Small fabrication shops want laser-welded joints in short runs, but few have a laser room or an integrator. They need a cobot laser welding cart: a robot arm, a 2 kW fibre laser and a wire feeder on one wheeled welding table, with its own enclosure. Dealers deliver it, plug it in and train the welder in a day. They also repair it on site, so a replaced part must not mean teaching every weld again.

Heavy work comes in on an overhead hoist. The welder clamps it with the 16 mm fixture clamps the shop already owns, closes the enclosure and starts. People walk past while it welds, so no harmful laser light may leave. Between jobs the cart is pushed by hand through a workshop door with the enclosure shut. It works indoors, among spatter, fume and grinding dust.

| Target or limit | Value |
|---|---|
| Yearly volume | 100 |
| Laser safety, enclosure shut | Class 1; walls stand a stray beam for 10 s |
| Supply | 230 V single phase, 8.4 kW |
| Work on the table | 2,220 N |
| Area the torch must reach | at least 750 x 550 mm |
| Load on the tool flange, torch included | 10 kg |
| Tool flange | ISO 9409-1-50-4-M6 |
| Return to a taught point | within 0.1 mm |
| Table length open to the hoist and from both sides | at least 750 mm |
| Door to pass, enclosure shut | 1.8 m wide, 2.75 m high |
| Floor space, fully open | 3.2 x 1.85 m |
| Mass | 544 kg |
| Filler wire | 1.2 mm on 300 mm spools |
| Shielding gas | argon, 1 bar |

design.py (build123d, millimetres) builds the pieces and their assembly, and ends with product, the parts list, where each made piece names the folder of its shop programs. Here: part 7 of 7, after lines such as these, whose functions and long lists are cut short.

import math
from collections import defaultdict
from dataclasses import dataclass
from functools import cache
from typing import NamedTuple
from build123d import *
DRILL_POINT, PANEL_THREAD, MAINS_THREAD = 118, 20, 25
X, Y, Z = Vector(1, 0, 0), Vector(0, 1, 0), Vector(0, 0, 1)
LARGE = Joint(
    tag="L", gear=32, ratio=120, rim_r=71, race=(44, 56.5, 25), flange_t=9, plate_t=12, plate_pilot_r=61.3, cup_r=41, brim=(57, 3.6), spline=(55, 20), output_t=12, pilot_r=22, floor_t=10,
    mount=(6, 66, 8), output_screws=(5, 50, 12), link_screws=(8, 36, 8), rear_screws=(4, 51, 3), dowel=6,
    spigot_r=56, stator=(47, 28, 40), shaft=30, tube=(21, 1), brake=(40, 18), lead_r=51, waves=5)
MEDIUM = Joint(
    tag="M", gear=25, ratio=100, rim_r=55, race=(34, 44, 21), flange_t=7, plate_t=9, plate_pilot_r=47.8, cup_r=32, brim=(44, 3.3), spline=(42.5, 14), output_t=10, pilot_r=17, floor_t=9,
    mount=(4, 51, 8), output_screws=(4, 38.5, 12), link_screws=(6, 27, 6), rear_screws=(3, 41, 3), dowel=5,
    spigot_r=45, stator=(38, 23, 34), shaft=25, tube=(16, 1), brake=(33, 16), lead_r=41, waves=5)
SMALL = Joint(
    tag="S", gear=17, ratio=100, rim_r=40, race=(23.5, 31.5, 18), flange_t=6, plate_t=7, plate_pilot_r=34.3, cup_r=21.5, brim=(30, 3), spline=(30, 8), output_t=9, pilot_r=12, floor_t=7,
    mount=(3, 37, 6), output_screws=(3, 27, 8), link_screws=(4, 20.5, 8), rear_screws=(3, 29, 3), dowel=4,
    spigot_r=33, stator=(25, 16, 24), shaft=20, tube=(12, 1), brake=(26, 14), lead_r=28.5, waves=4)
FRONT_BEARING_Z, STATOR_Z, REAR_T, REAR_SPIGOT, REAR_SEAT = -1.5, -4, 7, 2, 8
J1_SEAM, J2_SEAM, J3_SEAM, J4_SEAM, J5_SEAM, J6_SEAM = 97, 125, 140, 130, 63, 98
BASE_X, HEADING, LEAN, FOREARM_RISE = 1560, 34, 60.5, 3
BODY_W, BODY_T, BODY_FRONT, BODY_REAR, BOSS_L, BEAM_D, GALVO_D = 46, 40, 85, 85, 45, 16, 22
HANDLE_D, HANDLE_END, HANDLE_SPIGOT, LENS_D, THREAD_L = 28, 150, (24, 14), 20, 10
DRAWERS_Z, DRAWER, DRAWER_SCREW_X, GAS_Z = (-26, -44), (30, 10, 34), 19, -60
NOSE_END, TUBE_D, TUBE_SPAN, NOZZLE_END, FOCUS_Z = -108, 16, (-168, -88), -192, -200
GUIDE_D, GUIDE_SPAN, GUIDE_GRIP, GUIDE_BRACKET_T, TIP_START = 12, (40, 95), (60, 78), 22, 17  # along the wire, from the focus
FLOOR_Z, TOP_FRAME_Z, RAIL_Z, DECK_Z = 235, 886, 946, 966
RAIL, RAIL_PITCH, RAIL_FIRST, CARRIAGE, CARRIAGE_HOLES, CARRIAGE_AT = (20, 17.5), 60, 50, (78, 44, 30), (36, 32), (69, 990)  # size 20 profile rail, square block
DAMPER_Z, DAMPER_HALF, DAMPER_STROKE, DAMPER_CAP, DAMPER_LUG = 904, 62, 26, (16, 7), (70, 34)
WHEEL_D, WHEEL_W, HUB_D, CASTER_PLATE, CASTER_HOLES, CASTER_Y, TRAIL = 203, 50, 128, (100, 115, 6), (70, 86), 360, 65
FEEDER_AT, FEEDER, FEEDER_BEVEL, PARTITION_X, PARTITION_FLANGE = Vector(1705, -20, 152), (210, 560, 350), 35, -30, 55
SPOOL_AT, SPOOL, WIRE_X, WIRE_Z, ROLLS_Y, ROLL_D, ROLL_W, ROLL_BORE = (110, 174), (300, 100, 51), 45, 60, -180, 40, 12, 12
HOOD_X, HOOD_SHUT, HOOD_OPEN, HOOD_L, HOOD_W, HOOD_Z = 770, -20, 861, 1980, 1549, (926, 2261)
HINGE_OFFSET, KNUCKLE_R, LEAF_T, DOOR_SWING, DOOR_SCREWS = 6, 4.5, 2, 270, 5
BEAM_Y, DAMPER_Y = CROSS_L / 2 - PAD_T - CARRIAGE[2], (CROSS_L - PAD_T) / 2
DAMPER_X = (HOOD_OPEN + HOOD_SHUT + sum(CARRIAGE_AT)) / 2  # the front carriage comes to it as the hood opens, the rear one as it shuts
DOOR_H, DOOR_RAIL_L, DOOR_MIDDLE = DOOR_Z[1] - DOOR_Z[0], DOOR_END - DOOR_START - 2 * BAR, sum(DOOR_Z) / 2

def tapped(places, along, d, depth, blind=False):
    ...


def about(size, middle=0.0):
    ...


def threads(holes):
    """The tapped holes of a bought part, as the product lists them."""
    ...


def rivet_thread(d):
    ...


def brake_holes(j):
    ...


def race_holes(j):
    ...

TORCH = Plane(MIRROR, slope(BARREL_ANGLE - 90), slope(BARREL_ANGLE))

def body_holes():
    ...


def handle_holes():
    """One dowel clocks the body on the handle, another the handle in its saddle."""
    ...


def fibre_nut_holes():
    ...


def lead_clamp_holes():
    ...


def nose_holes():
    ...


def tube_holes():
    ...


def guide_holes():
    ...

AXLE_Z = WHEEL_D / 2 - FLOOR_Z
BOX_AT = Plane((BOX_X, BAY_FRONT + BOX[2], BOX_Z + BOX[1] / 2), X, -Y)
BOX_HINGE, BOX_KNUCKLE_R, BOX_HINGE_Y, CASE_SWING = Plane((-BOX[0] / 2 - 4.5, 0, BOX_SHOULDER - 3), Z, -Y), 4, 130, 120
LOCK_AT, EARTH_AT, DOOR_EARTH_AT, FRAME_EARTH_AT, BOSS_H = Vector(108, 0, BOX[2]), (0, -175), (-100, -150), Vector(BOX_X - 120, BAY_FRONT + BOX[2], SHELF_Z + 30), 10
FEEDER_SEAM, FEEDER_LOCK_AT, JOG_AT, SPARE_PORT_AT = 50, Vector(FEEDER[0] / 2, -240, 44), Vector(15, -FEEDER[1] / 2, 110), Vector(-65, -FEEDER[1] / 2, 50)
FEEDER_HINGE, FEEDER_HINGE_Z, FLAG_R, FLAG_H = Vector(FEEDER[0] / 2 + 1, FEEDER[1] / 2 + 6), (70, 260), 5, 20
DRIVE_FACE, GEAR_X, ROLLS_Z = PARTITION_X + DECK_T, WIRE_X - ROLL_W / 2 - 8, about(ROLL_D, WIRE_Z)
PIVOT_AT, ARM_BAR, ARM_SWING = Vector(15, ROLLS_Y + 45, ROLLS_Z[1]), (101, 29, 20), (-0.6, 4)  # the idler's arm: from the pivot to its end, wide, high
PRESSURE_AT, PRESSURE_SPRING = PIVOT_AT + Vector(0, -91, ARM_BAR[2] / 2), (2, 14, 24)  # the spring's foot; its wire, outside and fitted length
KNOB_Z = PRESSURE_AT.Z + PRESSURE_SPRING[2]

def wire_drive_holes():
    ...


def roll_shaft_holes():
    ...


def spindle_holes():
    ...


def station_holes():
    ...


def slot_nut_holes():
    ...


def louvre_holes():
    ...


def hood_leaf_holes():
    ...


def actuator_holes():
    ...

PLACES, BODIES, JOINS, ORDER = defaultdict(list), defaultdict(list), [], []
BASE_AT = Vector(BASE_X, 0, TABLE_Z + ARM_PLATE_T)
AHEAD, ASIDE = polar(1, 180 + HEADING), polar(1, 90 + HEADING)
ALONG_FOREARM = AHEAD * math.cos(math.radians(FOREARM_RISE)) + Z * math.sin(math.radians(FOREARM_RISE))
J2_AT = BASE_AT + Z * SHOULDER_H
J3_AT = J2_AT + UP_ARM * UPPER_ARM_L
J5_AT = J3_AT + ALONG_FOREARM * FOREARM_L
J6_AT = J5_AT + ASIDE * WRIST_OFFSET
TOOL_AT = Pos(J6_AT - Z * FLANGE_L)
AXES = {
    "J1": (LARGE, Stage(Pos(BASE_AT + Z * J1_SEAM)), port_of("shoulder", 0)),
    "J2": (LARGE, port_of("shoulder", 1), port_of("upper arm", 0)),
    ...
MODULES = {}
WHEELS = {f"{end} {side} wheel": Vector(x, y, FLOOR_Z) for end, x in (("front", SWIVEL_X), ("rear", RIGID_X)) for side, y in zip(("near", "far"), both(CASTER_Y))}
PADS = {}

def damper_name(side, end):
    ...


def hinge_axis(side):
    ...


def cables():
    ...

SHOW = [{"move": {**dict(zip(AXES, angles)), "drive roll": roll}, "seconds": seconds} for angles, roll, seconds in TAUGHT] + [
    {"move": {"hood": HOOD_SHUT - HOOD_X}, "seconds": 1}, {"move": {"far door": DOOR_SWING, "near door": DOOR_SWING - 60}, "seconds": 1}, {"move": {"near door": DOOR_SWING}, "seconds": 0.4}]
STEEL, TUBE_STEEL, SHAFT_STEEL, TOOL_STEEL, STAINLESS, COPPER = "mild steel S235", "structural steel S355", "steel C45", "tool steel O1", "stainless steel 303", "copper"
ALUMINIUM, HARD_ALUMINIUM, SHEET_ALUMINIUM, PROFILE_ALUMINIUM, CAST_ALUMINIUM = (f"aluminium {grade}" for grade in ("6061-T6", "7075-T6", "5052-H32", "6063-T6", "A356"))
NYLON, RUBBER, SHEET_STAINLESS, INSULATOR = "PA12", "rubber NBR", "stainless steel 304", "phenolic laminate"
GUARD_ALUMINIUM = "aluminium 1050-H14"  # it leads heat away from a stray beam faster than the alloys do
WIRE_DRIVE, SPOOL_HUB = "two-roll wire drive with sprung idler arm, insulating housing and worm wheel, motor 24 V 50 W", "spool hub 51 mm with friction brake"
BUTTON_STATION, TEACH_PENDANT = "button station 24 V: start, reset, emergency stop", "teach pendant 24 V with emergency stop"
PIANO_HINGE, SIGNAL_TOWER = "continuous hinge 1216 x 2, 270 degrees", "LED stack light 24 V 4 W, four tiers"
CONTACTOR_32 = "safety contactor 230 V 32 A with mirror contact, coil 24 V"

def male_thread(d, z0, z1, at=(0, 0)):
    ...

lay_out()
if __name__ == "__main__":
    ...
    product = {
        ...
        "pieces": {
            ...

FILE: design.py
            "Branch breaker": {"bought": "circuit breaker 2-pole 230 V 16 A", "finish": "white plastic", "material": "PC V0", "grams": 240},
            "Laser contactor": {"bought": CONTACTOR_32, "finish": "grey plastic", "material": "PC V0", "grams": 400},
            "Second laser contactor": {"bought": CONTACTOR_32, "finish": "grey plastic", "material": "PC V0", "grams": 400},
            "Signal module": {"bought": "network I/O module 24 V 2 W, four inputs and six outputs of 1 A", "finish": "grey plastic", "material": "PC V0", "grams": 160},
            "Signal terminals": {"bought": "terminal blocks 2.5 mm2, 37 ways, with two bridges", "finish": "grey plastic", "material": "PC V0", "grams": 290},
            "Terminal row": {"bought": "terminal blocks 6 mm2 with earth terminals, 10 ways", "finish": "grey plastic", "material": "PC V0", "grams": 130},
            "Fuse terminals": {"bought": "four bridged fuse terminals 24 V with 2 A fuses", "finish": "black plastic", "material": "PC V0", "grams": 80},
            "Safety relay": {"bought": "two-channel safety relay 24 V 4 W, six contacts, monitored reset and feedback loop", "finish": "yellow plastic", "material": "PC V0", "grams": 420},
            "Guard relay": {"bought": "two-channel safety relay 24 V 4 W, two contacts, monitored reset", "finish": "yellow plastic", "material": "PC V0", "grams": 300},
            "Power supply": {"bought": "DIN rail power supply 230 V to 24 V 10 A", "finish": "aluminium", "material": "PC V0", "grams": 700},
            "Button station": {"bought": BUTTON_STATION, "finish": "white plastic", "material": "PC", "grams": 260, "threads": threads(station_holes())},
            "Start button": {"bought": BUTTON_STATION, "finish": "green plastic", "material": "PC", "grams": 25},
            "Reset button": {"bought": BUTTON_STATION, "finish": "white plastic", "material": "PC", "grams": 25},
            "Stop button": {"bought": BUTTON_STATION, "finish": "red plastic", "material": "PC", "grams": 40},
            "Pendant": {"bought": TEACH_PENDANT, "finish": "#2a2a2c plastic", "material": "PC-ABS", "grams": 1300},
            "Pendant stop button": {"bought": TEACH_PENDANT, "finish": "red plastic", "material": "PC", "grams": 40},
            "Gas regulator": {"bought": "shielding gas filter and regulator 10 bar", "finish": "aluminium", "material": "aluminium", "grams": 380},
            "Hood switch": {"bought": "RFID-coded safety switch 24 V, two channels, on within 10 mm of its end, surely off at 20", "finish": "#d9bd3a plastic", "material": "PBT", "grams": 110},
            "Feeder handle": {"bought": "carrying handle 180", "finish": "black plastic", "material": "PA6", "grams": 90},
            "Wire drive": {"bought": WIRE_DRIVE, "finish": "#202020 plastic", "material": "PA6-GF30", "grams": 2400, "threads": threads(wire_drive_holes()) + male_thread(6, KNOB_Z + 12, KNOB_Z - 10, (PRESSURE_AT.X, PRESSURE_AT.Y))},
            "Pressure arm": {"bought": WIRE_DRIVE, "finish": "aluminium", "material": "aluminium", "grams": 150},
            "Pressure spring": {"bought": "compression spring 2 x 14, free length 30, 16 N/mm, ground ends", "finish": "steel", "material": "spring steel", "grams": 7},
            "Pressure knob": {"bought": WIRE_DRIVE, "finish": "red plastic", "material": "PA6", "grams": 20, "threads": threads(tapped([Vector()], Z, 6, 20))},
            "Roll shaft": {"bought": WIRE_DRIVE, "finish": "steel", "material": "steel", "grams": 100, "threads": threads(roll_shaft_holes())},
            "Roll screw": {"bought": "knurled thumb screw M5 x 10", "finish": "steel", "material": "steel", "grams": 22, "threads": male_thread(5, 0, -10)},
            "Spool spindle": {"bought": SPOOL_HUB, "finish": "steel", "material": "steel", "grams": 260, "threads": threads(spindle_holes())},
            "Spool hub": {"bought": SPOOL_HUB, "finish": "black plastic", "material": "PA6", "grams": 200, "threads": male_thread(50, SPOOL[1] + 22, SPOOL[1] + 10)},
            "Wire spool": {"bought": "plastic spool D300 of 1.2 mm steel welding wire", "finish": "copper", "material": "steel", "grams": 15000},
            "Wire outlet": {"bought": "wire conduit quick connector M20 with insulating liner", "finish": "chrome", "material": "brass", "grams": 220, "threads": male_thread(PANEL_THREAD, 0, -30)},
            "Jog switch": {"bought": "momentary toggle switch M20 with boot, 24 V 5 A", "finish": "black plastic", "material": "PA6", "grams": 25, "threads": male_thread(PANEL_THREAD, 0, -22)},
            "Workpiece": {"bought": "workpiece: square tube 80 on a plate", "finish": "aluminium", "material": "aluminium", "grams": 700, "prop": True},
            "Stop post": {"bought": "fixture stop post for 16 mm holes", "finish": "steel", "material": "steel", "grams": 400},
            "Bar clamp": {"bought": "fixture bar clamp for 16 mm holes", "finish": "steel", "material": "steel", "grams": 900},
            "Toggle clamp": {"bought": "toggle clamp for 16 mm holes", "finish": "#6b5a45 paint", "material": "steel", "grams": 500},
            "Fence": {"bought": "fixture fence 610 for 16 mm holes", "finish": "aluminium", "material": "aluminium", "grams": 830},
            "Weld camera": {"bought": "wide-angle welding camera on a magnetic foot, fed by its network lead", "finish": "black paint", "material": "aluminium", "grams": 450},
            "Arm base": {"folder": "arm_base", "material": CAST_ALUMINIUM, "finish": "#252527 paint"},
            "Shoulder": {"folder": "shoulder", "material": CAST_ALUMINIUM, "finish": "#f2f1ec paint"},
            "Upper arm": {"folder": "upper_arm", "material": CAST_ALUMINIUM, "finish": "#f2f1ec paint"},
            "Elbow": {"folder": "elbow", "material": CAST_ALUMINIUM, "finish": "#f2f1ec paint"},
            "Forearm": {"folder": "forearm", "material": CAST_ALUMINIUM, "finish": "#f2f1ec paint"},
            "Wrist": {"folder": "wrist", "material": CAST_ALUMINIUM, "finish": "#f2f1ec paint"},
            "Shoulder cover": {"folder": "shoulder_cover", "material": NYLON, "finish": "#f2f1ec paint"},
            "Shoulder cover gasket": {"folder": "shoulder_cover_gasket", "material": RUBBER, "finish": "grey rubber"},
            "Foot cover": {"folder": "foot_cover", "material": NYLON, "finish": "#f2f1ec paint"},
            "Foot cover gasket": {"folder": "foot_cover_gasket", "material": RUBBER, "finish": "grey rubber"},
            "Head cover": {"folder": "head_cover", "material": NYLON, "finish": "#f2f1ec paint"},
            "Head cover gasket": {"folder": "head_cover_gasket", "material": RUBBER, "finish": "grey rubber"},
            "Elbow cover": {"folder": "elbow_cover", "material": NYLON, "finish": "#f2f1ec paint"},
            "Elbow cover gasket": {"folder": "elbow_cover_gasket", "material": RUBBER, "finish": "grey rubber"},
            "Forearm cover": {"folder": "forearm_cover", "material": NYLON, "finish": "#f2f1ec paint"},
            "Forearm cover gasket": {"folder": "forearm_cover_gasket", "material": RUBBER, "finish": "grey rubber"},
            "Wrist cover": {"folder": "wrist_cover", "material": NYLON, "finish": "#f2f1ec paint"},
            "Wrist cover gasket": {"folder": "wrist_cover_gasket", "material": RUBBER, "finish": "grey rubber"},
            "Status lens": {"folder": "status_lens", "material": "resin", "finish": "#2fae3c plastic"},
            "Base ring": {"folder": "base_ring", "material": NYLON, "finish": "#6fcf1f paint"},
            "Wrist ring": {"folder": "wrist_ring", "material": NYLON, "finish": "#6fcf1f paint"},

            "Adapter ring": {"folder": "adapter_ring", "material": NYLON, "finish": "#6fcf1f paint"},
            "Cable cap": {"folder": "cable_cap", "material": NYLON, "finish": "black plastic"},
            "Cell clip": {"folder": "cell_clip", "material": SHEET_STAINLESS, "finish": "stainless steel"},
            "Tube plug": {"bought": "ribbed plug for square tube 40 x 3", "finish": "black rubber", "material": "TPE", "grams": 9},
            "Backup cell": {"bought": "lithium cell CR17450 3 V with PTC fuse, diode and leads", "finish": "#1d6b45 plastic", "material": "steel", "grams": 23},
            "Tool flange": {"folder": "tool_flange", "material": HARD_ALUMINIUM, "finish": "black anodised"},
            "Motor housing L": {"folder": "motor_housing_l", "material": ALUMINIUM, "finish": "aluminium"},
            "Rear plate L": {"folder": "rear_plate_l", "material": ALUMINIUM, "finish": "aluminium"},
            "Rotor shaft L": {"folder": "rotor_shaft_l", "material": SHAFT_STEEL, "finish": "steel"},
            "Seal plate L": {"folder": "seal_plate_l", "material": ALUMINIUM, "finish": "aluminium"},
            "Gauge bush L": {"bought": "sealing sleeve 5 for two 1 mm leads, cut to 6.4", "finish": "black rubber", "material": "rubber FKM", "grams": 0.1},
            "Output flange L": {"folder": "output_flange_l", "material": HARD_ALUMINIUM, "finish": "aluminium"},
            "Centre tube L": {"folder": "centre_tube_l", "material": SHEET_STAINLESS, "finish": "stainless steel"},
            "Stator L": {"bought": "frameless servo motor 94 x 40, 3.3 N m 750 W", "finish": "copper", "material": "steel", "grams": 1000},
            "Rotor L": {"bought": "frameless servo motor 94 x 40, 3.3 N m 750 W", "finish": "steel", "material": "steel", "grams": 330},
            "Brake L": {"bought": "spring-applied brake 24 V 4 N m 11 W", "finish": "blackened steel", "material": "steel", "grams": 520, "threads": threads(brake_holes(LARGE))},
            "Brake disc L": {"bought": "spring-applied brake 24 V 4 N m 11 W", "finish": "steel", "material": "steel", "grams": 60},
            "Outer race L": {"bought": "crossed-roller bearing 88 x 142 x 25 with mounting holes and pilot", "finish": "steel", "material": "steel", "grams": 1050},
            "Inner race L": {"bought": "crossed-roller bearing 88 x 142 x 25 with mounting holes and pilot", "finish": "steel", "material": "steel", "grams": 680, "threads": threads(race_holes(LARGE))},
            "Flexspline L": {"bought": "strain wave gear set size 32, 120:1, hat type, hollow, brim drilled to match its bearing", "finish": "steel", "material": "steel", "grams": 230},
            "Circular spline L": {"bought": "strain wave gear set size 32, 120:1, hat type, hollow, brim drilled to match its bearing", "finish": "steel", "material": "steel", "grams": 480},
            "Wave generator L": {"bought": "strain wave gear set size 32, 120:1, hat type, hollow, brim drilled to match its bearing", "finish": "steel", "material": "steel", "grams": 330},
            "Bearing inner L": {"bought": "ball bearing 6806, 30 x 42 x 7", "finish": "steel", "material": "steel", "grams": 9},
            "Bearing outer L": {"bought": "ball bearing 6806, 30 x 42 x 7", "finish": "steel", "material": "steel", "grams": 17},
            "Motor ring L": {"bought": "magnetic encoder ring 41, 16 pole pairs, on a 29 hub", "finish": "#3a3a3a plastic", "material": "steel", "grams": 14},
            "Output ring L": {"bought": "absolute magnetic encoder ring 34 x 21, nonius tracks of 32 and 31 pole pairs", "finish": "#3a3a3a plastic", "material": "steel", "grams": 7},
            "Lip seal L": {"bought": "rotary lip seal 142 x 147 x 5.5", "finish": "black rubber", "material": "rubber NBR", "grams": 6},
            "Shaft seal L": {"bought": "rotary shaft seal 29 x 37 x 4", "finish": "black rubber", "material": "rubber FKM", "grams": 2.5},
            "Output seal L": {"bought": "rotary shaft seal 27 x 35 x 4", "finish": "black rubber", "material": "rubber FKM", "grams": 2.3},
            "Tube bush L": {"bought": "PTFE-lined plain bush 21 x 23 x 8", "finish": "brass", "material": "bronze", "grams": 4.4},
            "Wave spring L": {"bought": "bearing preload wave spring for a 42 seat, 90 N at 1.5", "finish": "steel", "material": "spring steel", "grams": 0.5, "flexible": True},
            "Snap ring L": {"bought": "earless snap ring for a 30 shaft, 29 x 32.5 x 1.2", "finish": "blackened steel", "material": "spring steel", "grams": 1.5, "flexible": True},
            "Motor housing M": {"folder": "motor_housing_m", "material": ALUMINIUM, "finish": "aluminium"},
            "Rear plate M": {"folder": "rear_plate_m", "material": ALUMINIUM, "finish": "aluminium"},
            "Rotor shaft M": {"folder": "rotor_shaft_m", "material": SHAFT_STEEL, "finish": "steel"},
            "Seal plate M": {"folder": "seal_plate_m", "material": ALUMINIUM, "finish": "aluminium"},
            "Gauge bush M": {"bought": "sealing sleeve 5 for two 1 mm leads, cut to 3.7", "finish": "black rubber", "material": "rubber FKM", "grams": 0.1},
            "Output flange M": {"folder": "output_flange_m", "material": HARD_ALUMINIUM, "finish": "aluminium"},
            "Centre tube M": {"folder": "centre_tube_m", "material": SHEET_STAINLESS, "finish": "stainless steel"},
            "Stator M": {"bought": "frameless servo motor 76 x 34, 2 N m 450 W", "finish": "copper", "material": "steel", "grams": 575},
            "Rotor M": {"bought": "frameless servo motor 76 x 34, 2 N m 450 W", "finish": "steel", "material": "steel", "grams": 200},
            "Brake M": {"bought": "spring-applied brake 24 V 2 N m 8 W", "finish": "blackened steel", "material": "steel", "grams": 310, "threads": threads(brake_holes(MEDIUM))},
            "Brake disc M": {"bought": "spring-applied brake 24 V 2 N m 8 W", "finish": "steel", "material": "steel", "grams": 35},
            "Outer race M": {"bought": "crossed-roller bearing 68 x 110 x 21 with mounting holes and pilot", "finish": "steel", "material": "steel", "grams": 470},
            "Inner race M": {"bought": "crossed-roller bearing 68 x 110 x 21 with mounting holes and pilot", "finish": "steel", "material": "steel", "grams": 340, "threads": threads(race_holes(MEDIUM))},
            "Flexspline M": {"bought": "strain wave gear set size 25, 100:1, hat type, hollow, brim drilled to match its bearing", "finish": "steel", "material": "steel", "grams": 110},
            "Circular spline M": {"bought": "strain wave gear set size 25, 100:1, hat type, hollow, brim drilled to match its bearing", "finish": "steel", "material": "steel", "grams": 210},
            "Wave generator M": {"bought": "strain wave gear set size 25, 100:1, hat type, hollow, brim drilled to match its bearing", "finish": "steel", "material": "steel", "grams": 170},
            "Bearing inner M": {"bought": "BEARING 6805"},
            "Bearing outer M": {"bought": "BEARING 6805"},
            "Motor ring M": {"bought": "magnetic encoder ring 41, 16 pole pairs, on a 24 hub", "finish": "#3a3a3a plastic", "material": "steel", "grams": 14},
            "Output ring M": {"bought": "absolute magnetic encoder ring 34 x 16, nonius tracks of 32 and 31 pole pairs", "finish": "#3a3a3a plastic", "material": "steel", "grams": 7},
            "Lip seal M": {"bought": "rotary lip seal 110 x 115 x 5.5", "finish": "black rubber", "material": "rubber NBR", "grams": 5},
            "Shaft seal M": {"bought": "rotary shaft seal 24 x 32 x 4", "finish": "black rubber", "material": "rubber FKM", "grams": 2.1},
            "Output seal M": {"bought": "rotary shaft seal 22 x 30 x 4", "finish": "black rubber", "material": "rubber FKM", "grams": 1.9},
            "Tube bush M": {"bought": "PTFE-lined plain bush 16 x 18 x 8", "finish": "brass", "material": "bronze", "grams": 3.4},
            "Wave spring M": {"bought": "bearing preload wave spring for a 37 seat, 75 N at 1.5", "finish": "steel", "material": "spring steel", "grams": 0.5, "flexible": True},
            "Snap ring M": {"bought": "earless snap ring for a 25 shaft, 24 x 27.5 x 1.2", "finish": "blackened steel", "material": "spring steel", "grams": 1.3, "flexible": True},
            "Motor housing S": {"folder": "motor_housing_s", "material": ALUMINIUM, "finish": "aluminium"},
            "Rear plate S": {"folder": "rear_plate_s", "material": ALUMINIUM, "finish": "aluminium"},
            "Rotor shaft S": {"folder": "rotor_shaft_s", "material": SHAFT_STEEL, "finish": "steel"},
            "Seal plate S": {"folder": "seal_plate_s", "material": ALUMINIUM, "finish": "aluminium"},
            "Gauge bush S": {"bought": "sealing sleeve 5 for two 1 mm leads, cut to 2", "finish": "black rubber", "material": "rubber FKM", "grams": 0.1},
            "Output flange S": {"folder": "output_flange_s", "material": HARD_ALUMINIUM, "finish": "aluminium"},
            "Centre tube S": {"folder": "centre_tube_s", "material": SHEET_STAINLESS, "finish": "stainless steel"},
            "Stator S": {"bought": "frameless servo motor 50 x 24, 0.55 N m 160 W", "finish": "copper", "material": "steel", "grams": 170},
            "Rotor S": {"bought": "frameless servo motor 50 x 24, 0.55 N m 160 W", "finish": "steel", "material": "steel", "grams": 55},
            "Brake S": {"bought": "spring-applied brake 24 V 0.6 N m 5 W", "finish": "blackened steel", "material": "steel", "grams": 140, "threads": threads(brake_holes(SMALL))},
            "Brake disc S": {"bought": "spring-applied brake 24 V 0.6 N m 5 W", "finish": "steel", "material": "steel", "grams": 15},
            "Outer race S": {"bought": "crossed-roller bearing 47 x 80 x 18 with mounting holes and pilot", "finish": "steel", "material": "steel", "grams": 210},
            "Inner race S": {"bought": "crossed-roller bearing 47 x 80 x 18 with mounting holes and pilot", "finish": "steel", "material": "steel", "grams": 153, "threads": threads(race_holes(SMALL))},
            "Flexspline S": {"bought": "strain wave gear set size 17, 100:1, hat type, hollow, brim drilled to match its bearing", "finish": "steel", "material": "steel", "grams": 45},
            "Circular spline S": {"bought": "strain wave gear set size 17, 100:1, hat type, hollow, brim drilled to match its bearing", "finish": "steel", "material": "steel", "grams": 60},
            "Wave generator S": {"bought": "strain wave gear set size 17, 100:1, hat type, hollow, brim drilled to match its bearing", "finish": "steel", "material": "steel", "grams": 55},
            "Bearing inner S": {"bought": "BEARING 6804"},
            "Bearing outer S": {"bought": "BEARING 6804"},
            "Motor ring S": {"bought": "magnetic encoder ring 41, 16 pole pairs, on a 19 hub", "finish": "#3a3a3a plastic", "material": "steel", "grams": 14},
            "Output ring S": {"bought": "absolute magnetic encoder ring 34 x 12, nonius tracks of 32 and 31 pole pairs", "finish": "#3a3a3a plastic", "material": "steel", "grams": 7},
            "Lip seal S": {"bought": "rotary lip seal 80 x 85 x 5.5", "finish": "black rubber", "material": "rubber NBR", "grams": 3},
            "Shaft seal S": {"bought": "rotary shaft seal 19 x 27 x 4", "finish": "black rubber", "material": "rubber FKM", "grams": 1.7},
            "Output seal S": {"bought": "rotary shaft seal 17 x 25 x 4", "finish": "black rubber", "material": "rubber FKM", "grams": 1.5},
            "Tube bush S": {"bought": "PTFE-lined plain bush 12 x 14 x 8", "finish": "brass", "material": "bronze", "grams": 2.6},
            "Wave spring S": {"bought": "bearing preload wave spring for a 32 seat, 60 N at 1.5", "finish": "steel", "material": "spring steel", "grams": 0.4, "flexible": True},
            "Snap ring S": {"bought": "earless snap ring for a 20 shaft, 19 x 22.5 x 1.2", "finish": "blackened steel", "material": "spring steel", "grams": 1, "flexible": True},
            "Upper arm strap": {"bought": "rubber strap 110 with two slit cable eyes", "finish": "black rubber", "material": "rubber", "grams": 45},
            "Forearm strap": {"bought": "rubber strap 92 with two slit cable eyes", "finish": "black rubber", "material": "rubber", "grams": 42},
            "Junction box": {"bought": "junction box 24 V, 12-core trunk, four M12 ports", "finish": "black plastic", "material": "PBT", "grams": 220},
            "Earth lug": {"bought": "ring terminal M5 for 6 mm2", "finish": "brass", "material": "brass", "grams": 1.5},
            "Bond lug": {"bought": "angled ring terminal M3", "finish": "brass", "material": "brass", "grams": 0.4},
            "Joint board": {"folder": "joint_board", "material": "FR4", "finish": "green plastic"},
            "Spacer": {"bought": "spacer 5 x 2.7 x 10", "finish": "brass", "material": "brass", "grams": 1},
            "Strain gauge": {"bought": "full-bridge shear strain gauge 1000 ohm", "finish": "#c8872a plastic", "material": "polyimide", "grams": 0.01},
            "Motor plug": {"bought": "keyed motor and brake socket, 6 poles with earth, 600 V 8.5 A", "finish": "white plastic", "material": "PA6 V0", "grams": 2},
            "Torch adapter": {"folder": "torch_adapter", "material": ALUMINIUM, "finish": "black anodised"},
            "Torch bracket": {"folder": "torch_bracket", "material": ALUMINIUM, "finish": "black anodised"},
            "Handle clamp": {"folder": "handle_clamp", "material": ALUMINIUM, "finish": "black anodised"},
            "Torch body": {"folder": "torch_body", "material": ALUMINIUM, "finish": "#dcdedf paint", "threads": threads(body_holes())},
            "Lens drawer": {"folder": "lens_drawer", "material": ALUMINIUM, "finish": "aluminium"},
            "Torch handle": {"folder": "torch_handle", "material": ALUMINIUM, "finish": "black anodised", "threads": threads(handle_holes())},
            "Lock collar": {"folder": "lock_collar", "material": STAINLESS, "finish": "stainless steel", "threads": male_thread(22, THREAD_L - BODY_FRONT, -BODY_FRONT) + threads(nose_holes())},
            "Focus tube": {"folder": "focus_tube", "material": STAINLESS, "finish": "stainless steel", "threads": threads(tube_holes())},
            "Nozzle": {"folder": "nozzle", "material": COPPER, "finish": "copper", "threads": male_thread(12, TUBE_SPAN[0] + 8, TUBE_SPAN[0])},
            "Guide bracket": {"folder": "guide_bracket", "material": ALUMINIUM, "finish": "aluminium"},
            "Wire guide": {"folder": "wire_guide", "material": STAINLESS, "finish": "stainless steel", "threads": threads(guide_holes())},
            "Wire tip": {"folder": "wire_tip", "material": COPPER, "finish": "copper", "threads": male_thread(6, GUIDE_SPAN[0] + 8, GUIDE_SPAN[0])},
            "Focus lens": {"bought": "fused silica focus lens 20, f 175", "finish": "clear", "material": "glass", "grams": 2.4},
            "Protective window": {"bought": "coated fused silica window 20 x 2", "finish": "clear", "material": "glass", "grams": 1.4},
            "Collimator lens": {"bought": "fused silica collimator lens 20, f 40", "finish": "clear", "material": "glass", "grams": 2.7},
            "Galvanometer": {"bought": "wobble galvanometer with 22 x 12 mirror, 24 V 10 W", "finish": "aluminium", "material": "steel", "grams": 110},
            "Fibre plug": {"bought": "fibre laser output connector 20 with interlock contacts, fibre face at its tip, NA 0.08", "finish": "#2a2a2a plastic", "material": "steel", "grams": 140},
            "Fibre nut": {"bought": "union nut M28 x 1, captive on the fibre connector", "finish": "blackened steel", "material": "steel", "grams": 70, "threads": threads(fibre_nut_holes())},
            "Lead stay": {"folder": "lead_stay", "material": SHEET_ALUMINIUM, "finish": "black anodised"},
            "Lead clamp": {"bought": "split hose clamp block for a 14 lead, with two M5 inserts", "finish": "black plastic", "material": "PA6", "grams": 30, "threads": threads(lead_clamp_holes())},
            "Nose sleeve": {"folder": "nose_sleeve", "material": INSULATOR, "finish": "black plastic"},
            "Gas fitting": {"bought": "push-in gas fitting M5 x 6", "finish": "#2848d8 plastic", "material": "brass", "grams": 6, "threads": male_thread(5, 0, -5)},
            "Teach buttons": {"bought": "self-adhesive two-button teach pad 24 V", "finish": "#8d8d84 plastic", "material": "PC", "grams": 25},
            "Near top rail": {"folder": "near_top_rail", "material": PROFILE_ALUMINIUM, "finish": "#3c3c3e paint"},
            "Near bottom rail": {"folder": "near_bottom_rail", "material": PROFILE_ALUMINIUM, "finish": "#3c3c3e paint"},
            "Far top rail": {"folder": "far_top_rail", "material": PROFILE_ALUMINIUM, "finish": "#3c3c3e paint"},
            "Far bottom rail": {"folder": "far_bottom_rail", "material": PROFILE_ALUMINIUM, "finish": "#3c3c3e paint"},
            "Front post": {"folder": "front_post", "material": PROFILE_ALUMINIUM, "finish": "#3c3c3e paint"},
            "Middle post": {"folder": "middle_post", "material": PROFILE_ALUMINIUM, "finish": "#3c3c3e paint"},
            "Rear post": {"folder": "rear_post", "material": PROFILE_ALUMINIUM, "finish": "#3c3c3e paint"},
            "Header": {"folder": "header", "material": PROFILE_ALUMINIUM, "finish": "#3c3c3e paint"},
            "Rear sill": {"folder": "rear_sill", "material": PROFILE_ALUMINIUM, "finish": "#3c3c3e paint"},
            "Roof bar": {"folder": "roof_bar", "material": PROFILE_ALUMINIUM, "finish": "#3c3c3e paint"},
            "Door stile": {"folder": "door_stile", "material": PROFILE_ALUMINIUM, "finish": "#3c3c3e paint"},
            "Door rail": {"folder": "door_rail", "material": PROFILE_ALUMINIUM, "finish": "#3c3c3e paint"},
            "Front side panel": {"folder": "front_side_panel", "material": GUARD_ALUMINIUM, "finish": "#4a4645 paint"},
            "Front side gasket": {"bought": "panel gasket strip for slot 8, 4.4 m", "finish": "black rubber", "material": "rubber EPDM", "grams": 197},
            "Rear side panel": {"folder": "rear_side_panel", "material": GUARD_ALUMINIUM, "finish": "#4a4645 paint"},
            "Rear side gasket": {"bought": "panel gasket strip for slot 8, 4.3 m", "finish": "black rubber", "material": "rubber EPDM", "grams": 193},
            "Back panel": {"folder": "back_panel", "material": GUARD_ALUMINIUM, "finish": "#4a4645 paint"},
            "Back gasket": {"bought": "panel gasket strip for slot 8, 5.4 m", "finish": "black rubber", "material": "rubber EPDM", "grams": 245},
            "Roof panel": {"folder": "roof_panel", "material": GUARD_ALUMINIUM, "finish": "#4a4645 paint"},
            "Roof gasket": {"bought": "panel gasket strip for slot 8, 5.1 m", "finish": "black rubber", "material": "rubber EPDM", "grams": 228},
            "Near roof panel": {"folder": "near_roof_panel", "material": GUARD_ALUMINIUM, "finish": "#4a4645 paint"},
            "Near door skin": {"folder": "near_door_skin", "material": GUARD_ALUMINIUM, "finish": "#19181a paint"},
            "Far door skin": {"folder": "far_door_skin", "material": GUARD_ALUMINIUM, "finish": "#19181a paint"},
            "Corner cover": {"folder": "corner_cover", "material": SHEET_ALUMINIUM, "finish": "#4a4645 paint"},
            "Slot nut": {"bought": "slot nut 8, M5", "finish": "zinc steel", "material": "steel", "grams": 10, "threads": threads(slot_nut_holes())},
            "Hinge hood leaf": {"bought": PIANO_HINGE, "finish": "black paint", "material": "steel", "grams": 1100, "threads": threads(hood_leaf_holes())},
            "Hinge door leaf": {"bought": PIANO_HINGE, "finish": "black paint", "material": "steel", "grams": 1750},
            "Door actuator": {"bought": "coded actuator for a door switch", "finish": "#e2cb52 plastic", "material": "PBT", "grams": 180, "threads": threads(actuator_holes())},
            "Door switch": {"bought": "coded safety switch with magnetic lock 500 N, 24 V 5 W, two channels", "finish": "#d9bd3a plastic", "material": "PBT", "grams": 420},
            "Hood actuator": {"bought": "coded actuator on an angle foot", "finish": "black plastic", "material": "PBT", "grams": 70},
            "Work light": {"bought": "LED work light 24 V 20 W", "finish": "white plastic", "material": "aluminium", "grams": 650},
            "Stack light": {"bought": SIGNAL_TOWER, "finish": "#303034 plastic", "material": "PC", "grams": 220},
            "Stack light lens": {"bought": SIGNAL_TOWER, "finish": "white plastic", "material": "PC", "grams": 20},
            "Door magnet": {"bought": "magnetic catch 90 N, flat", "finish": "black plastic", "material": "PA6", "grams": 35},
            "Hood magnet": {"bought": "magnetic catch 90 N, 20 high", "finish": "black plastic", "material": "PA6", "grams": 55},
            "Open catch": {"bought": "magnetic catch 90 N, 20 high, poles at its end", "finish": "black plastic", "material": "PA6", "grams": 45},
            "Strike plate": {"bought": "self-adhesive steel strike plate 60 x 20", "finish": "black paint", "material": "steel", "grams": 19},
            "Armature plate": {"bought": "steel armature 100 x 18 x 6 for a magnetic lock, countersunk for two M5", "finish": "black paint", "material": "steel", "grams": 80},
            "Armature pad": {"bought": "rubber pad 100 x 18 x 1.5 for an armature", "finish": "black rubber", "material": "rubber EPDM", "grams": 3},
            "Loop fitting": {"bought": "swivel flange fitting for corrugated conduit 32", "finish": "black plastic", "material": "PA6", "grams": 45},
            "Side seal": {"bought": "self-adhesive EPDM lip profile, 57 x 5, notched", "finish": "black rubber", "material": "rubber EPDM", "grams": 240},
            "Pierced side seal": {"bought": "self-adhesive EPDM lip profile, 57 x 5, notched, with a hole punched", "finish": "black rubber", "material": "rubber EPDM", "grams": 240},
            "Rear seal": {"bought": "self-adhesive EPDM angle profile 18 x 14 x 2", "finish": "black rubber", "material": "rubber EPDM", "grams": 95},
            "Door gasket": {"bought": "self-adhesive soft black foam gasket 16.5 x 5, 734 long", "finish": "black rubber", "material": "foam", "grams": 6},
            "Lap strip": {"folder": "lap_strip", "material": GUARD_ALUMINIUM, "finish": "#19181a paint"},
            "Near side lap": {"folder": "near_side_lap", "material": PROFILE_ALUMINIUM, "finish": "#19181a paint"},
            "Far side lap": {"folder": "far_side_lap", "material": PROFILE_ALUMINIUM, "finish": "#19181a paint"},
            "Rear lap": {"folder": "rear_lap", "material": PROFILE_ALUMINIUM, "finish": "#19181a paint"},
            "Vented side panel": {"folder": "vented_side_panel", "material": GUARD_ALUMINIUM, "finish": "#4a4645 paint"},
            "Air louvre": {"bought": "light-tight chevron louvre 220 x 140, matt black", "finish": "#19181a paint", "material": "aluminium", "grams": 750, "threads": threads(louvre_holes())},
            "Louvre baffle": {"folder": "louvre_baffle", "material": GUARD_ALUMINIUM, "finish": "#4a4645 paint"},
            "Baffle spacer": {"bought": "spacer 10 x 5.5 x 15", "finish": "aluminium", "material": "aluminium", "grams": 2.2},
            "Hood lock": {"bought": "coded guard lock 24 V 6 W, two channels, spring locked, 1500 N, with manual release", "finish": "black plastic", "material": "PBT", "grams": 380},
            "Lock tongue": {"bought": "coded tongue for a guard lock", "finish": "blackened steel", "material": "steel", "grams": 110},
            "Rail buffer": {"folder": "rail_buffer", "material": RUBBER, "finish": "black rubber"},
            "Fume spigot": {"bought": "flanged duct spigot 100 with light-trap cap", "finish": "black paint", "material": "steel", "grams": 820},
            "Cable gland": {"bought": "cable gland M20 x 1.5 with strain relief", "finish": "grey plastic", "material": "PA6", "grams": 9, "threads": male_thread(PANEL_THREAD, 0, -10)},
            "Mains gland": {"bought": "cable gland M25 x 1.5 for 11 to 17, with strain relief", "finish": "grey plastic", "material": "PA6", "grams": 15, "threads": male_thread(MAINS_THREAD, 0, -10)},
            "Mains gland nut": {"bought": "lock nut M25 x 1.5", "finish": "chrome", "material": "brass", "grams": 9, "threads": threads(tapped([Vector()], Z, MAINS_THREAD, 4))},
            "Earth boss": {"bought": "weld-on tapped boss M5 x 10", "finish": "steel", "material": "steel", "grams": 5, "threads": threads(tapped([Z * BOSS_H], -Z, 5, BOSS_H - 1))},
            "Rivet nut M5": {"bought": "flush rivet nut M5", "finish": "zinc steel", "material": "steel", "grams": 1.6, "threads": rivet_thread(5)},
            "Rivet nut M6": {"bought": "flush rivet nut M6", "finish": "zinc steel", "material": "steel", "grams": 3.5, "threads": rivet_thread(6)},
            "Spool nut": {"bought": "retaining nut M50 for a spool hub", "finish": "black plastic", "material": "PA6", "grams": 40, "threads": threads(tapped([Vector()], Z, 50, 10))},
            "Lens ring": {"bought": "silicone lens sealing ring 21 x 16 x 2.8", "finish": "white rubber", "material": "silicone", "grams": 0.5},
            "Cable bush": {"bought": "sealing bush 12 for a 3 mm cable", "finish": "black rubber", "material": "rubber", "grams": 0.6},
            "Conduit nipple": {"bought": "push-in end fitting M6 for wire conduit 9", "finish": "brass", "material": "brass", "grams": 9, "threads": male_thread(6, 0, -8)},
            "Clinch nut": {"bought": "self-clinching nut M5", "finish": "zinc steel", "material": "steel", "grams": 1.4, "threads": threads(tapped([Z * -1.4], Z, 5, 5.4))},
            "Tapping screw": {"bought": "TAPPING 4.2x9.5"},
            "Button screw M5x8": {"bought": "ISO7380 M5x8"},
            "Button screw M5x10": {"bought": "ISO7380 M5x10"},
            "Button screw M5x12": {"bought": "ISO7380 M5x12"},
            "Button screw M5x16": {"bought": "ISO7380 M5x16"},
            "Button screw M5x20": {"bought": "ISO7380 M5x20"},
            "Button screw M5x25": {"bought": "ISO7380 M5x25"},
            "Button screw M6x20": {"bought": "ISO7380 M6x20"},
            "Button screw M6x60": {"bought": "ISO7380 M6x60"},
            "Cap screw M2.5x16": {"bought": "ISO4762 M2.5x16"},
            "Cap screw M3x6": {"bought": "ISO4762 M3x6"},
            "Cap screw M3x8": {"bought": "ISO4762 M3x8"},
            "Cap screw M3x16": {"bought": "ISO4762 M3x16"},
            "Cap screw M3x20": {"bought": "ISO4762 M3x20"},
            "Cap screw M3x30": {"bought": "ISO4762 M3x30"},
            "Cap screw M3x40": {"bought": "ISO4762 M3x40"},
            "Cap screw M4x10": {"bought": "ISO4762 M4x10"},
            "Cap screw M4x14": {"bought": "ISO4762 M4x14"},
            "Cap screw M4x16": {"bought": "ISO4762 M4x16"},
            "Cap screw M4x30": {"bought": "ISO4762 M4x30"},
            "Cap screw M4x35": {"bought": "ISO4762 M4x35"},
            "Cap screw M4x45": {"bought": "ISO4762 M4x45"},
            "Cap screw M5x20": {"bought": "ISO4762 M5x20"},
            "Cap screw M5x30": {"bought": "ISO4762 M5x30"},
            "Cap screw M5x35": {"bought": "ISO4762 M5x35"},
            "Cap screw M6x12": {"bought": "ISO4762 M6x12"},
            "Cap screw M6x16": {"bought": "ISO4762 M6x16"},
            "Cap screw M6x20": {"bought": "ISO4762 M6x20"},
            "Cap screw M6x35": {"bought": "ISO4762 M6x35"},
            "Cap screw M6x45": {"bought": "ISO4762 M6x45"},
            "Cap screw M6x60": {"bought": "ISO4762 M6x60"},
            "Cap screw M8x20": {"bought": "ISO4762 M8x20"},
            "Cap screw M8x30": {"bought": "ISO4762 M8x30"},
            "Cap screw M8x45": {"bought": "ISO4762 M8x45"},
            "Cap screw M8x90": {"bought": "ISO4762 M8x90"},
            "Cap screw M10x16": {"bought": "ISO4762 M10x16"},
            "Dowel 4x12": {"bought": "ISO2338 4x12"},
            "Dowel 5x16": {"bought": "ISO2338 5x16"},
            "Dowel 6x12": {"bought": "ISO2338 6x12"},
            "Dowel 6x20": {"bought": "ISO2338 6x20"},
            "Dowel 8x20": {"bought": "ISO2338 8x20"},
            "Diamond pin": {"bought": "hardened diamond locating pin 8 x 20, head 7.96 with lands of 1.2", "finish": "steel", "material": "steel", "grams": 6},
            "Flat screw M6x25": {"bought": "ISO10642 M6x25"},
            "Flat screw M5x14": {"bought": "ISO10642 M5x14"},
            "Set screw M4x6": {"bought": "ISO4026 M4x6"},
        },
        "bodies": dict(BODIES),
        "joins": JOINS,
        "joints": [
            # the arm's own ranges; in the cell a monitored zone in the controller keeps arm and torch off hood and table
            {"name": "J1", "type": "hinge", "on": "cart", "moves": "shoulder", "at": BASE_AT + Z * J1_SEAM, "axis": Z, "range": about(360, -HEADING)},
            {"name": "J2", "type": "hinge", "on": "shoulder", "moves": "upper arm", "at": J2_AT + ASIDE * J2_SEAM, "axis": -ASIDE, "range": about(360, -LEAN)},
            {"name": "J3", "type": "hinge", "on": "upper arm", "moves": "elbow", "at": J3_AT + ASIDE * J3_SEAM, "axis": -ASIDE, "range": about(540, LEAN + FOREARM_RISE)},
            {"name": "J4", "type": "hinge", "on": "elbow", "moves": "forearm", "at": J3_AT + ALONG_FOREARM * J4_SEAM, "axis": ALONG_FOREARM, "range": about(380)},
            {"name": "J5", "type": "hinge", "on": "forearm", "moves": "wrist", "at": J5_AT + ASIDE * J5_SEAM, "axis": -ASIDE, "range": about(360, -90 - FOREARM_RISE)},
            {"name": "J6", "type": "hinge", "on": "wrist", "moves": "flange", "at": J6_AT - Z * J6_SEAM, "axis": -Z, "range": about(450, -HEADING)},
            *({"name": axis + " rotor", "type": "hinge", "on": fixed.body, "moves": axis + " rotor", "at": fixed.point(Z * FRONT_BEARING_Z), "axis": Plane(fixed.frame).z_dir} for axis, (_, fixed, _) in AXES.items()),
            # the hood is shut before the doors and opened after them: their feet hook under the floor's front edge
            {"name": "hood", "type": "slide", "on": "cart", "moves": "hood", "at": [HOOD_X + CARRIAGE_AT[0], -BEAM_Y - RAIL[1] / 2, RAIL_Z], "axis": X, "range": [HOOD_SHUT - HOOD_X, HOOD_OPEN - HOOD_X]},
            *({"name": name, "type": "hinge", "on": "hood", "moves": name, "at": hinge_axis(side) + Z * DOOR_MIDDLE, "axis": Z * side, "range": [0, DOOR_SWING], "after": {"hood": HOOD_SHUT - HOOD_X}}
              for name, side in (("near door", -1), ("far door", 1))),
            *({"name": wheel.replace("wheel", "swivel"), "type": "hinge", "on": "cart", "moves": wheel.replace("wheel", "swivel"), "at": at - Z * 18, "axis": Z} for wheel, at in WHEELS.items() if "front" in wheel),
            *({"name": wheel, "type": "hinge", "on": wheel.replace("wheel", "swivel") if "front" in wheel else "cart", "moves": wheel, "at": at + Vector(TRAIL * ("front" in wheel), 0, AXLE_Z), "axis": Y}
              for wheel, at in WHEELS.items()),
            # the wire between the rolls carries the pressure arm against its spring
            {"name": "pressure arm", "type": "hinge", "on": "cart", "moves": "pressure arm", "at": FEEDER_AT + PIVOT_AT, "axis": -X, "range": list(ARM_SWING), "holds_by": "load"},
            *({"name": name, "type": "hinge", "on": on, "moves": name, "at": FEEDER_AT + Vector(GEAR_X - 15, ROLLS_Y, z), "axis": X} for name, on, z in zip(("drive roll", "idler roll"), ("cart", "pressure arm"), ROLLS_Z)),
            *(joint for case, cam, frame, hinge, axis, lock, out in (
                ("box", "Box cam-1", "Electrical box-1", BOX_AT.from_local_coords(BOX_HINGE.origin + Y * BOX_HINGE_Y), -Z, BOX_AT.from_local_coords(LOCK_AT), -Y),
                ("feeder", "Feeder cam-1", "Feeder chassis-1", FEEDER_AT + FEEDER_HINGE + Z * (FEEDER_HINGE_Z[0] + 8), Z, FEEDER_AT + FEEDER_LOCK_AT, X)) for joint in (
                {"name": case + " door", "type": "hinge", "on": "cart", "moves": case + " door", "at": hinge, "axis": axis, "range": [0, CASE_SWING], "after": {case + " lock": 90}, "holds_by": [cam, frame], "lifts_off": case == "feeder"},
                {"name": case + " lock", "type": "hinge", "on": case + " door", "moves": case + " lock", "at": lock - out * 4, "axis": out, "range": [0, 90], "holds_by": [cam, frame]})),
            *({"name": damper_name(side, end), "type": "slide", "on": "cart", "moves": damper_name(side, end), "at": [DAMPER_X + end * (DAMPER_HALF - 4), side * DAMPER_Y, DAMPER_Z], "axis": -X * end, "range": [0, DAMPER_STROKE]}
              for side, end in PADS),
            {"name": "spool", "type": "hinge", "on": "cart", "moves": "spool", "at": FEEDER_AT + Vector(WIRE_X, *SPOOL_AT), "axis": X, "holds_by": ["Spool spindle-1", "Spool hub-1"]},
        ],
        "stops": [
            {"joint": "hood", "at": HOOD_SHUT - HOOD_X, "between": ["Carriage-1", "Rail buffer-1"]},
            {"joint": "hood", "at": HOOD_OPEN - HOOD_X, "between": ["Carriage-2", "Rail buffer-2"]},
            *(stop for k, name in enumerate(("Near", "Far"), 1) for stop in (
                {"joint": name.lower() + " door", "at": 0, "between": [f"Strike plate-{k}", f"Door magnet-{k}"]},
                {"joint": name.lower() + " door", "at": DOOR_SWING, "between": [name + " door skin-1", f"Front post-{k}"]})),
            *({"joint": "pressure arm", "at": at, "between": ["Pressure arm-1", "Wire drive-1"]} for at in ARM_SWING),
            *({"joint": joint, "at": at, "between": between} for joint, at, between in (
                ("box door", 0, ["Box gasket-1", "Electrical box-1"]), ("box door", CASE_SWING, ["Box door-1", "Electrical box-1"]),
                ("feeder door", 0, ["Feeder door-1", "Feeder chassis-1"]), ("feeder door", CASE_SWING, ["Hinge flag-1", "Hinge post-1"]))),
            *({"joint": case + " lock", "at": at, "between": [f"Lock insert-{k}", f"Box lock-{k}"]} for k, case in enumerate(("box", "feeder"), 1) for at in (0, 90)),
            *({"joint": damper_name(*place), "at": at, "between": [f"Damper rod-{k + 1}", f"Hood damper-{k // 2 + 1}"]} for k, place in enumerate(PADS) for at in (0, DAMPER_STROKE)),
        ],
        "followers": [{"joint": damper_name(*place), "between": [f"Damper rod-{k}", pad], "toward": -1} for k, (place, pad) in enumerate(PADS.items(), 1)],
        "springs": [{"copy": "Pressure spring-1", "from": ["pressure arm", FEEDER_AT + PRESSURE_AT], "to": ["cart", FEEDER_AT + PRESSURE_AT + Z * PRESSURE_SPRING[2]]}],
        "couples": [
            # the flexible cup stands still, so the rotor turns ratio + 1 times for a turn of the circular spline
            *({"follows": axis + " rotor", "drive": axis, "ratio": (AXES[axis][0].ratio + 1) * sense, "between": MODULES[axis]["gear"], "unit": True} for axis, sense in zip(AXES, (1, -1, 1, 1, -1, 1))),
            {"follows": "idler roll", "drive": "drive roll", "ratio": -1, "between": ["Roll shaft-2", "Roll shaft-1"], "unit": True},
        ],
        "drives": [
            # rated: motor torque x ratio x 0.7, within the gear's mean torque; peak: the gear's repeated peak
            *({"joint": axis, "by": MODULES[axis]["motor"], "rated": rated, "peak": peak, "speed": speed, "brake": True}
              for axis, (rated, peak, speed) in zip(AXES, [(280, 459, 120)] * 2 + [(140, 204, 180)] + [(39, 70, 180)] * 3)),
            {"joint": "drive roll", "by": ["Wire drive-1", "Roll shaft-1"], "rated": 4, "peak": 8, "speed": 290},
        ],
        # the 10 kg include the torch, 3 kg
        "tools": [{"on": "Tool flange-1", "at": TOOL_AT.position, "payload_kg": 10}],
        "rolls": {"along": [1, 0, 0], "wheels": [[wheel, f"Wheel tread-{k}"] for k, wheel in enumerate(WHEELS, 1)]},
        # Supply rails
        #   230 V, 36.4 A: cord 3 x 6 mm2, terminal row, 40 A main breaker; earth to a stud each on the box, its door and the frame (10 mm2), and on with each cord
        #   230 V, 26 A: 32 A breaker and two contactors in series to the laser source, 3 x 4 mm2; 230 V, 10 A: 16 A breaker to the controller, 3 x 1.5 mm2
        #   24 V, 10 A: DIN rail supply, with its case and 0 V earthed, through four 2 A fuses: safety relay with the contactors' coils; guard relay; signal module with lamps and locks (1.7 A); switches, buttons and the red tier
        #   325 V DC link and 24 V, 3 A: made in the controller for its six amplifiers, and for brakes (1.9 A), joint boards (0.2 A), pendant and weld camera
        #   24 V, 4 A: made in the laser source for the wire drive, the galvanometer and its own fans
        #   3 V, 15 uA: two lithium cells in the upper arm keep the boards' turn counts in memory; sensors and drivers are off then, and the brakes hold the joints
        # Drivers and inputs
        #   J1 to J6 motors (8, 8, 5 and 3 x 2.5 A peak): amplifiers 1 to 6, through the arm's plug and lead, then one orange strand each to the joint's keyed socket
        #   J1 to J6 brakes: the controller's six brake outputs, a pair in the same strands; they grip without power
        #   earth of the arm: a core of each strand to the lug on its module's rear plate, and so to the link that carries it; the elbow has a lug of its own
        #   motor and output encoders, two torque gauges: each joint's board; the violet bus (24 V, RS-485 and the cells' core) runs from the controller from board to board
        #   teach buttons: the end of that bus, through the tool flange
        #   weld camera: the controller's powered camera port; the pendant shows its picture
        #   wire drive and its jog switch: the laser's feeder socket, black lead; galvanometer, fibre with its interlock, and gas: the grey torch lead
        #   contact circuit: laser, torch lead, lug on the insulated barrel, nozzle or wire, work, table, stud under the table, contact lead, laser; the beam fires only while it is closed
        #   stop buttons: two channels in series through the station, the pendant (by the controller's safety lead) and the laser's own button, into the safety relay
        #   monitored zone: if the arm leaves it, the controller opens the pendant's two channels
        #   safety relay: one contact to each laser contactor, whose mirror contacts lie in its reset loop; two to the laser's interlock; two to the controller's stop input,
        #   whose own monitored pair of contactors takes the amplifiers' power away and drops the brakes (category 3, PL d)
        #   guards: two channels in series through the hood's lock, the hood switch and both door switches (by the service loop), into the guard relay, which opens the laser's interlock;
        #   the beam is then off until Reset, while the laser's fans, the wire drive and the arm keep their supply for teaching and threading
        #   Start and the state of both relays: inputs of the signal module, which the controller reads over its network lead; Reset: straight to both relays
        #   hood lock's solenoid, door locks, work light and three tiers of the stack light: the signal module's six outputs; the red tier: the laser's own emission contact
        #   laser values: serial lead from the controller; the controller's fan runs from its own 24 V
        "cables": cables(),
        "order": ORDER,
        "show": SHOW,
        "carries": [{"on": ["Table-1"], "newtons": 2220}],
        "spec": {"grams": 544000, "volts": 230, "watts": 8400, "mates": [["Tool flange-1", "PCD 50"]],
                 "flows": [{"of": "argon", "bar": 1, "in": (TOOL_AT * TORCH.location * Pos(BODY_W / 2 + 3, 0, GAS_Z)).position, "out": (TOOL_AT * TORCH.location * Pos(0, 0, NOZZLE_END + 5)).position, "bore": 2}]},
    }
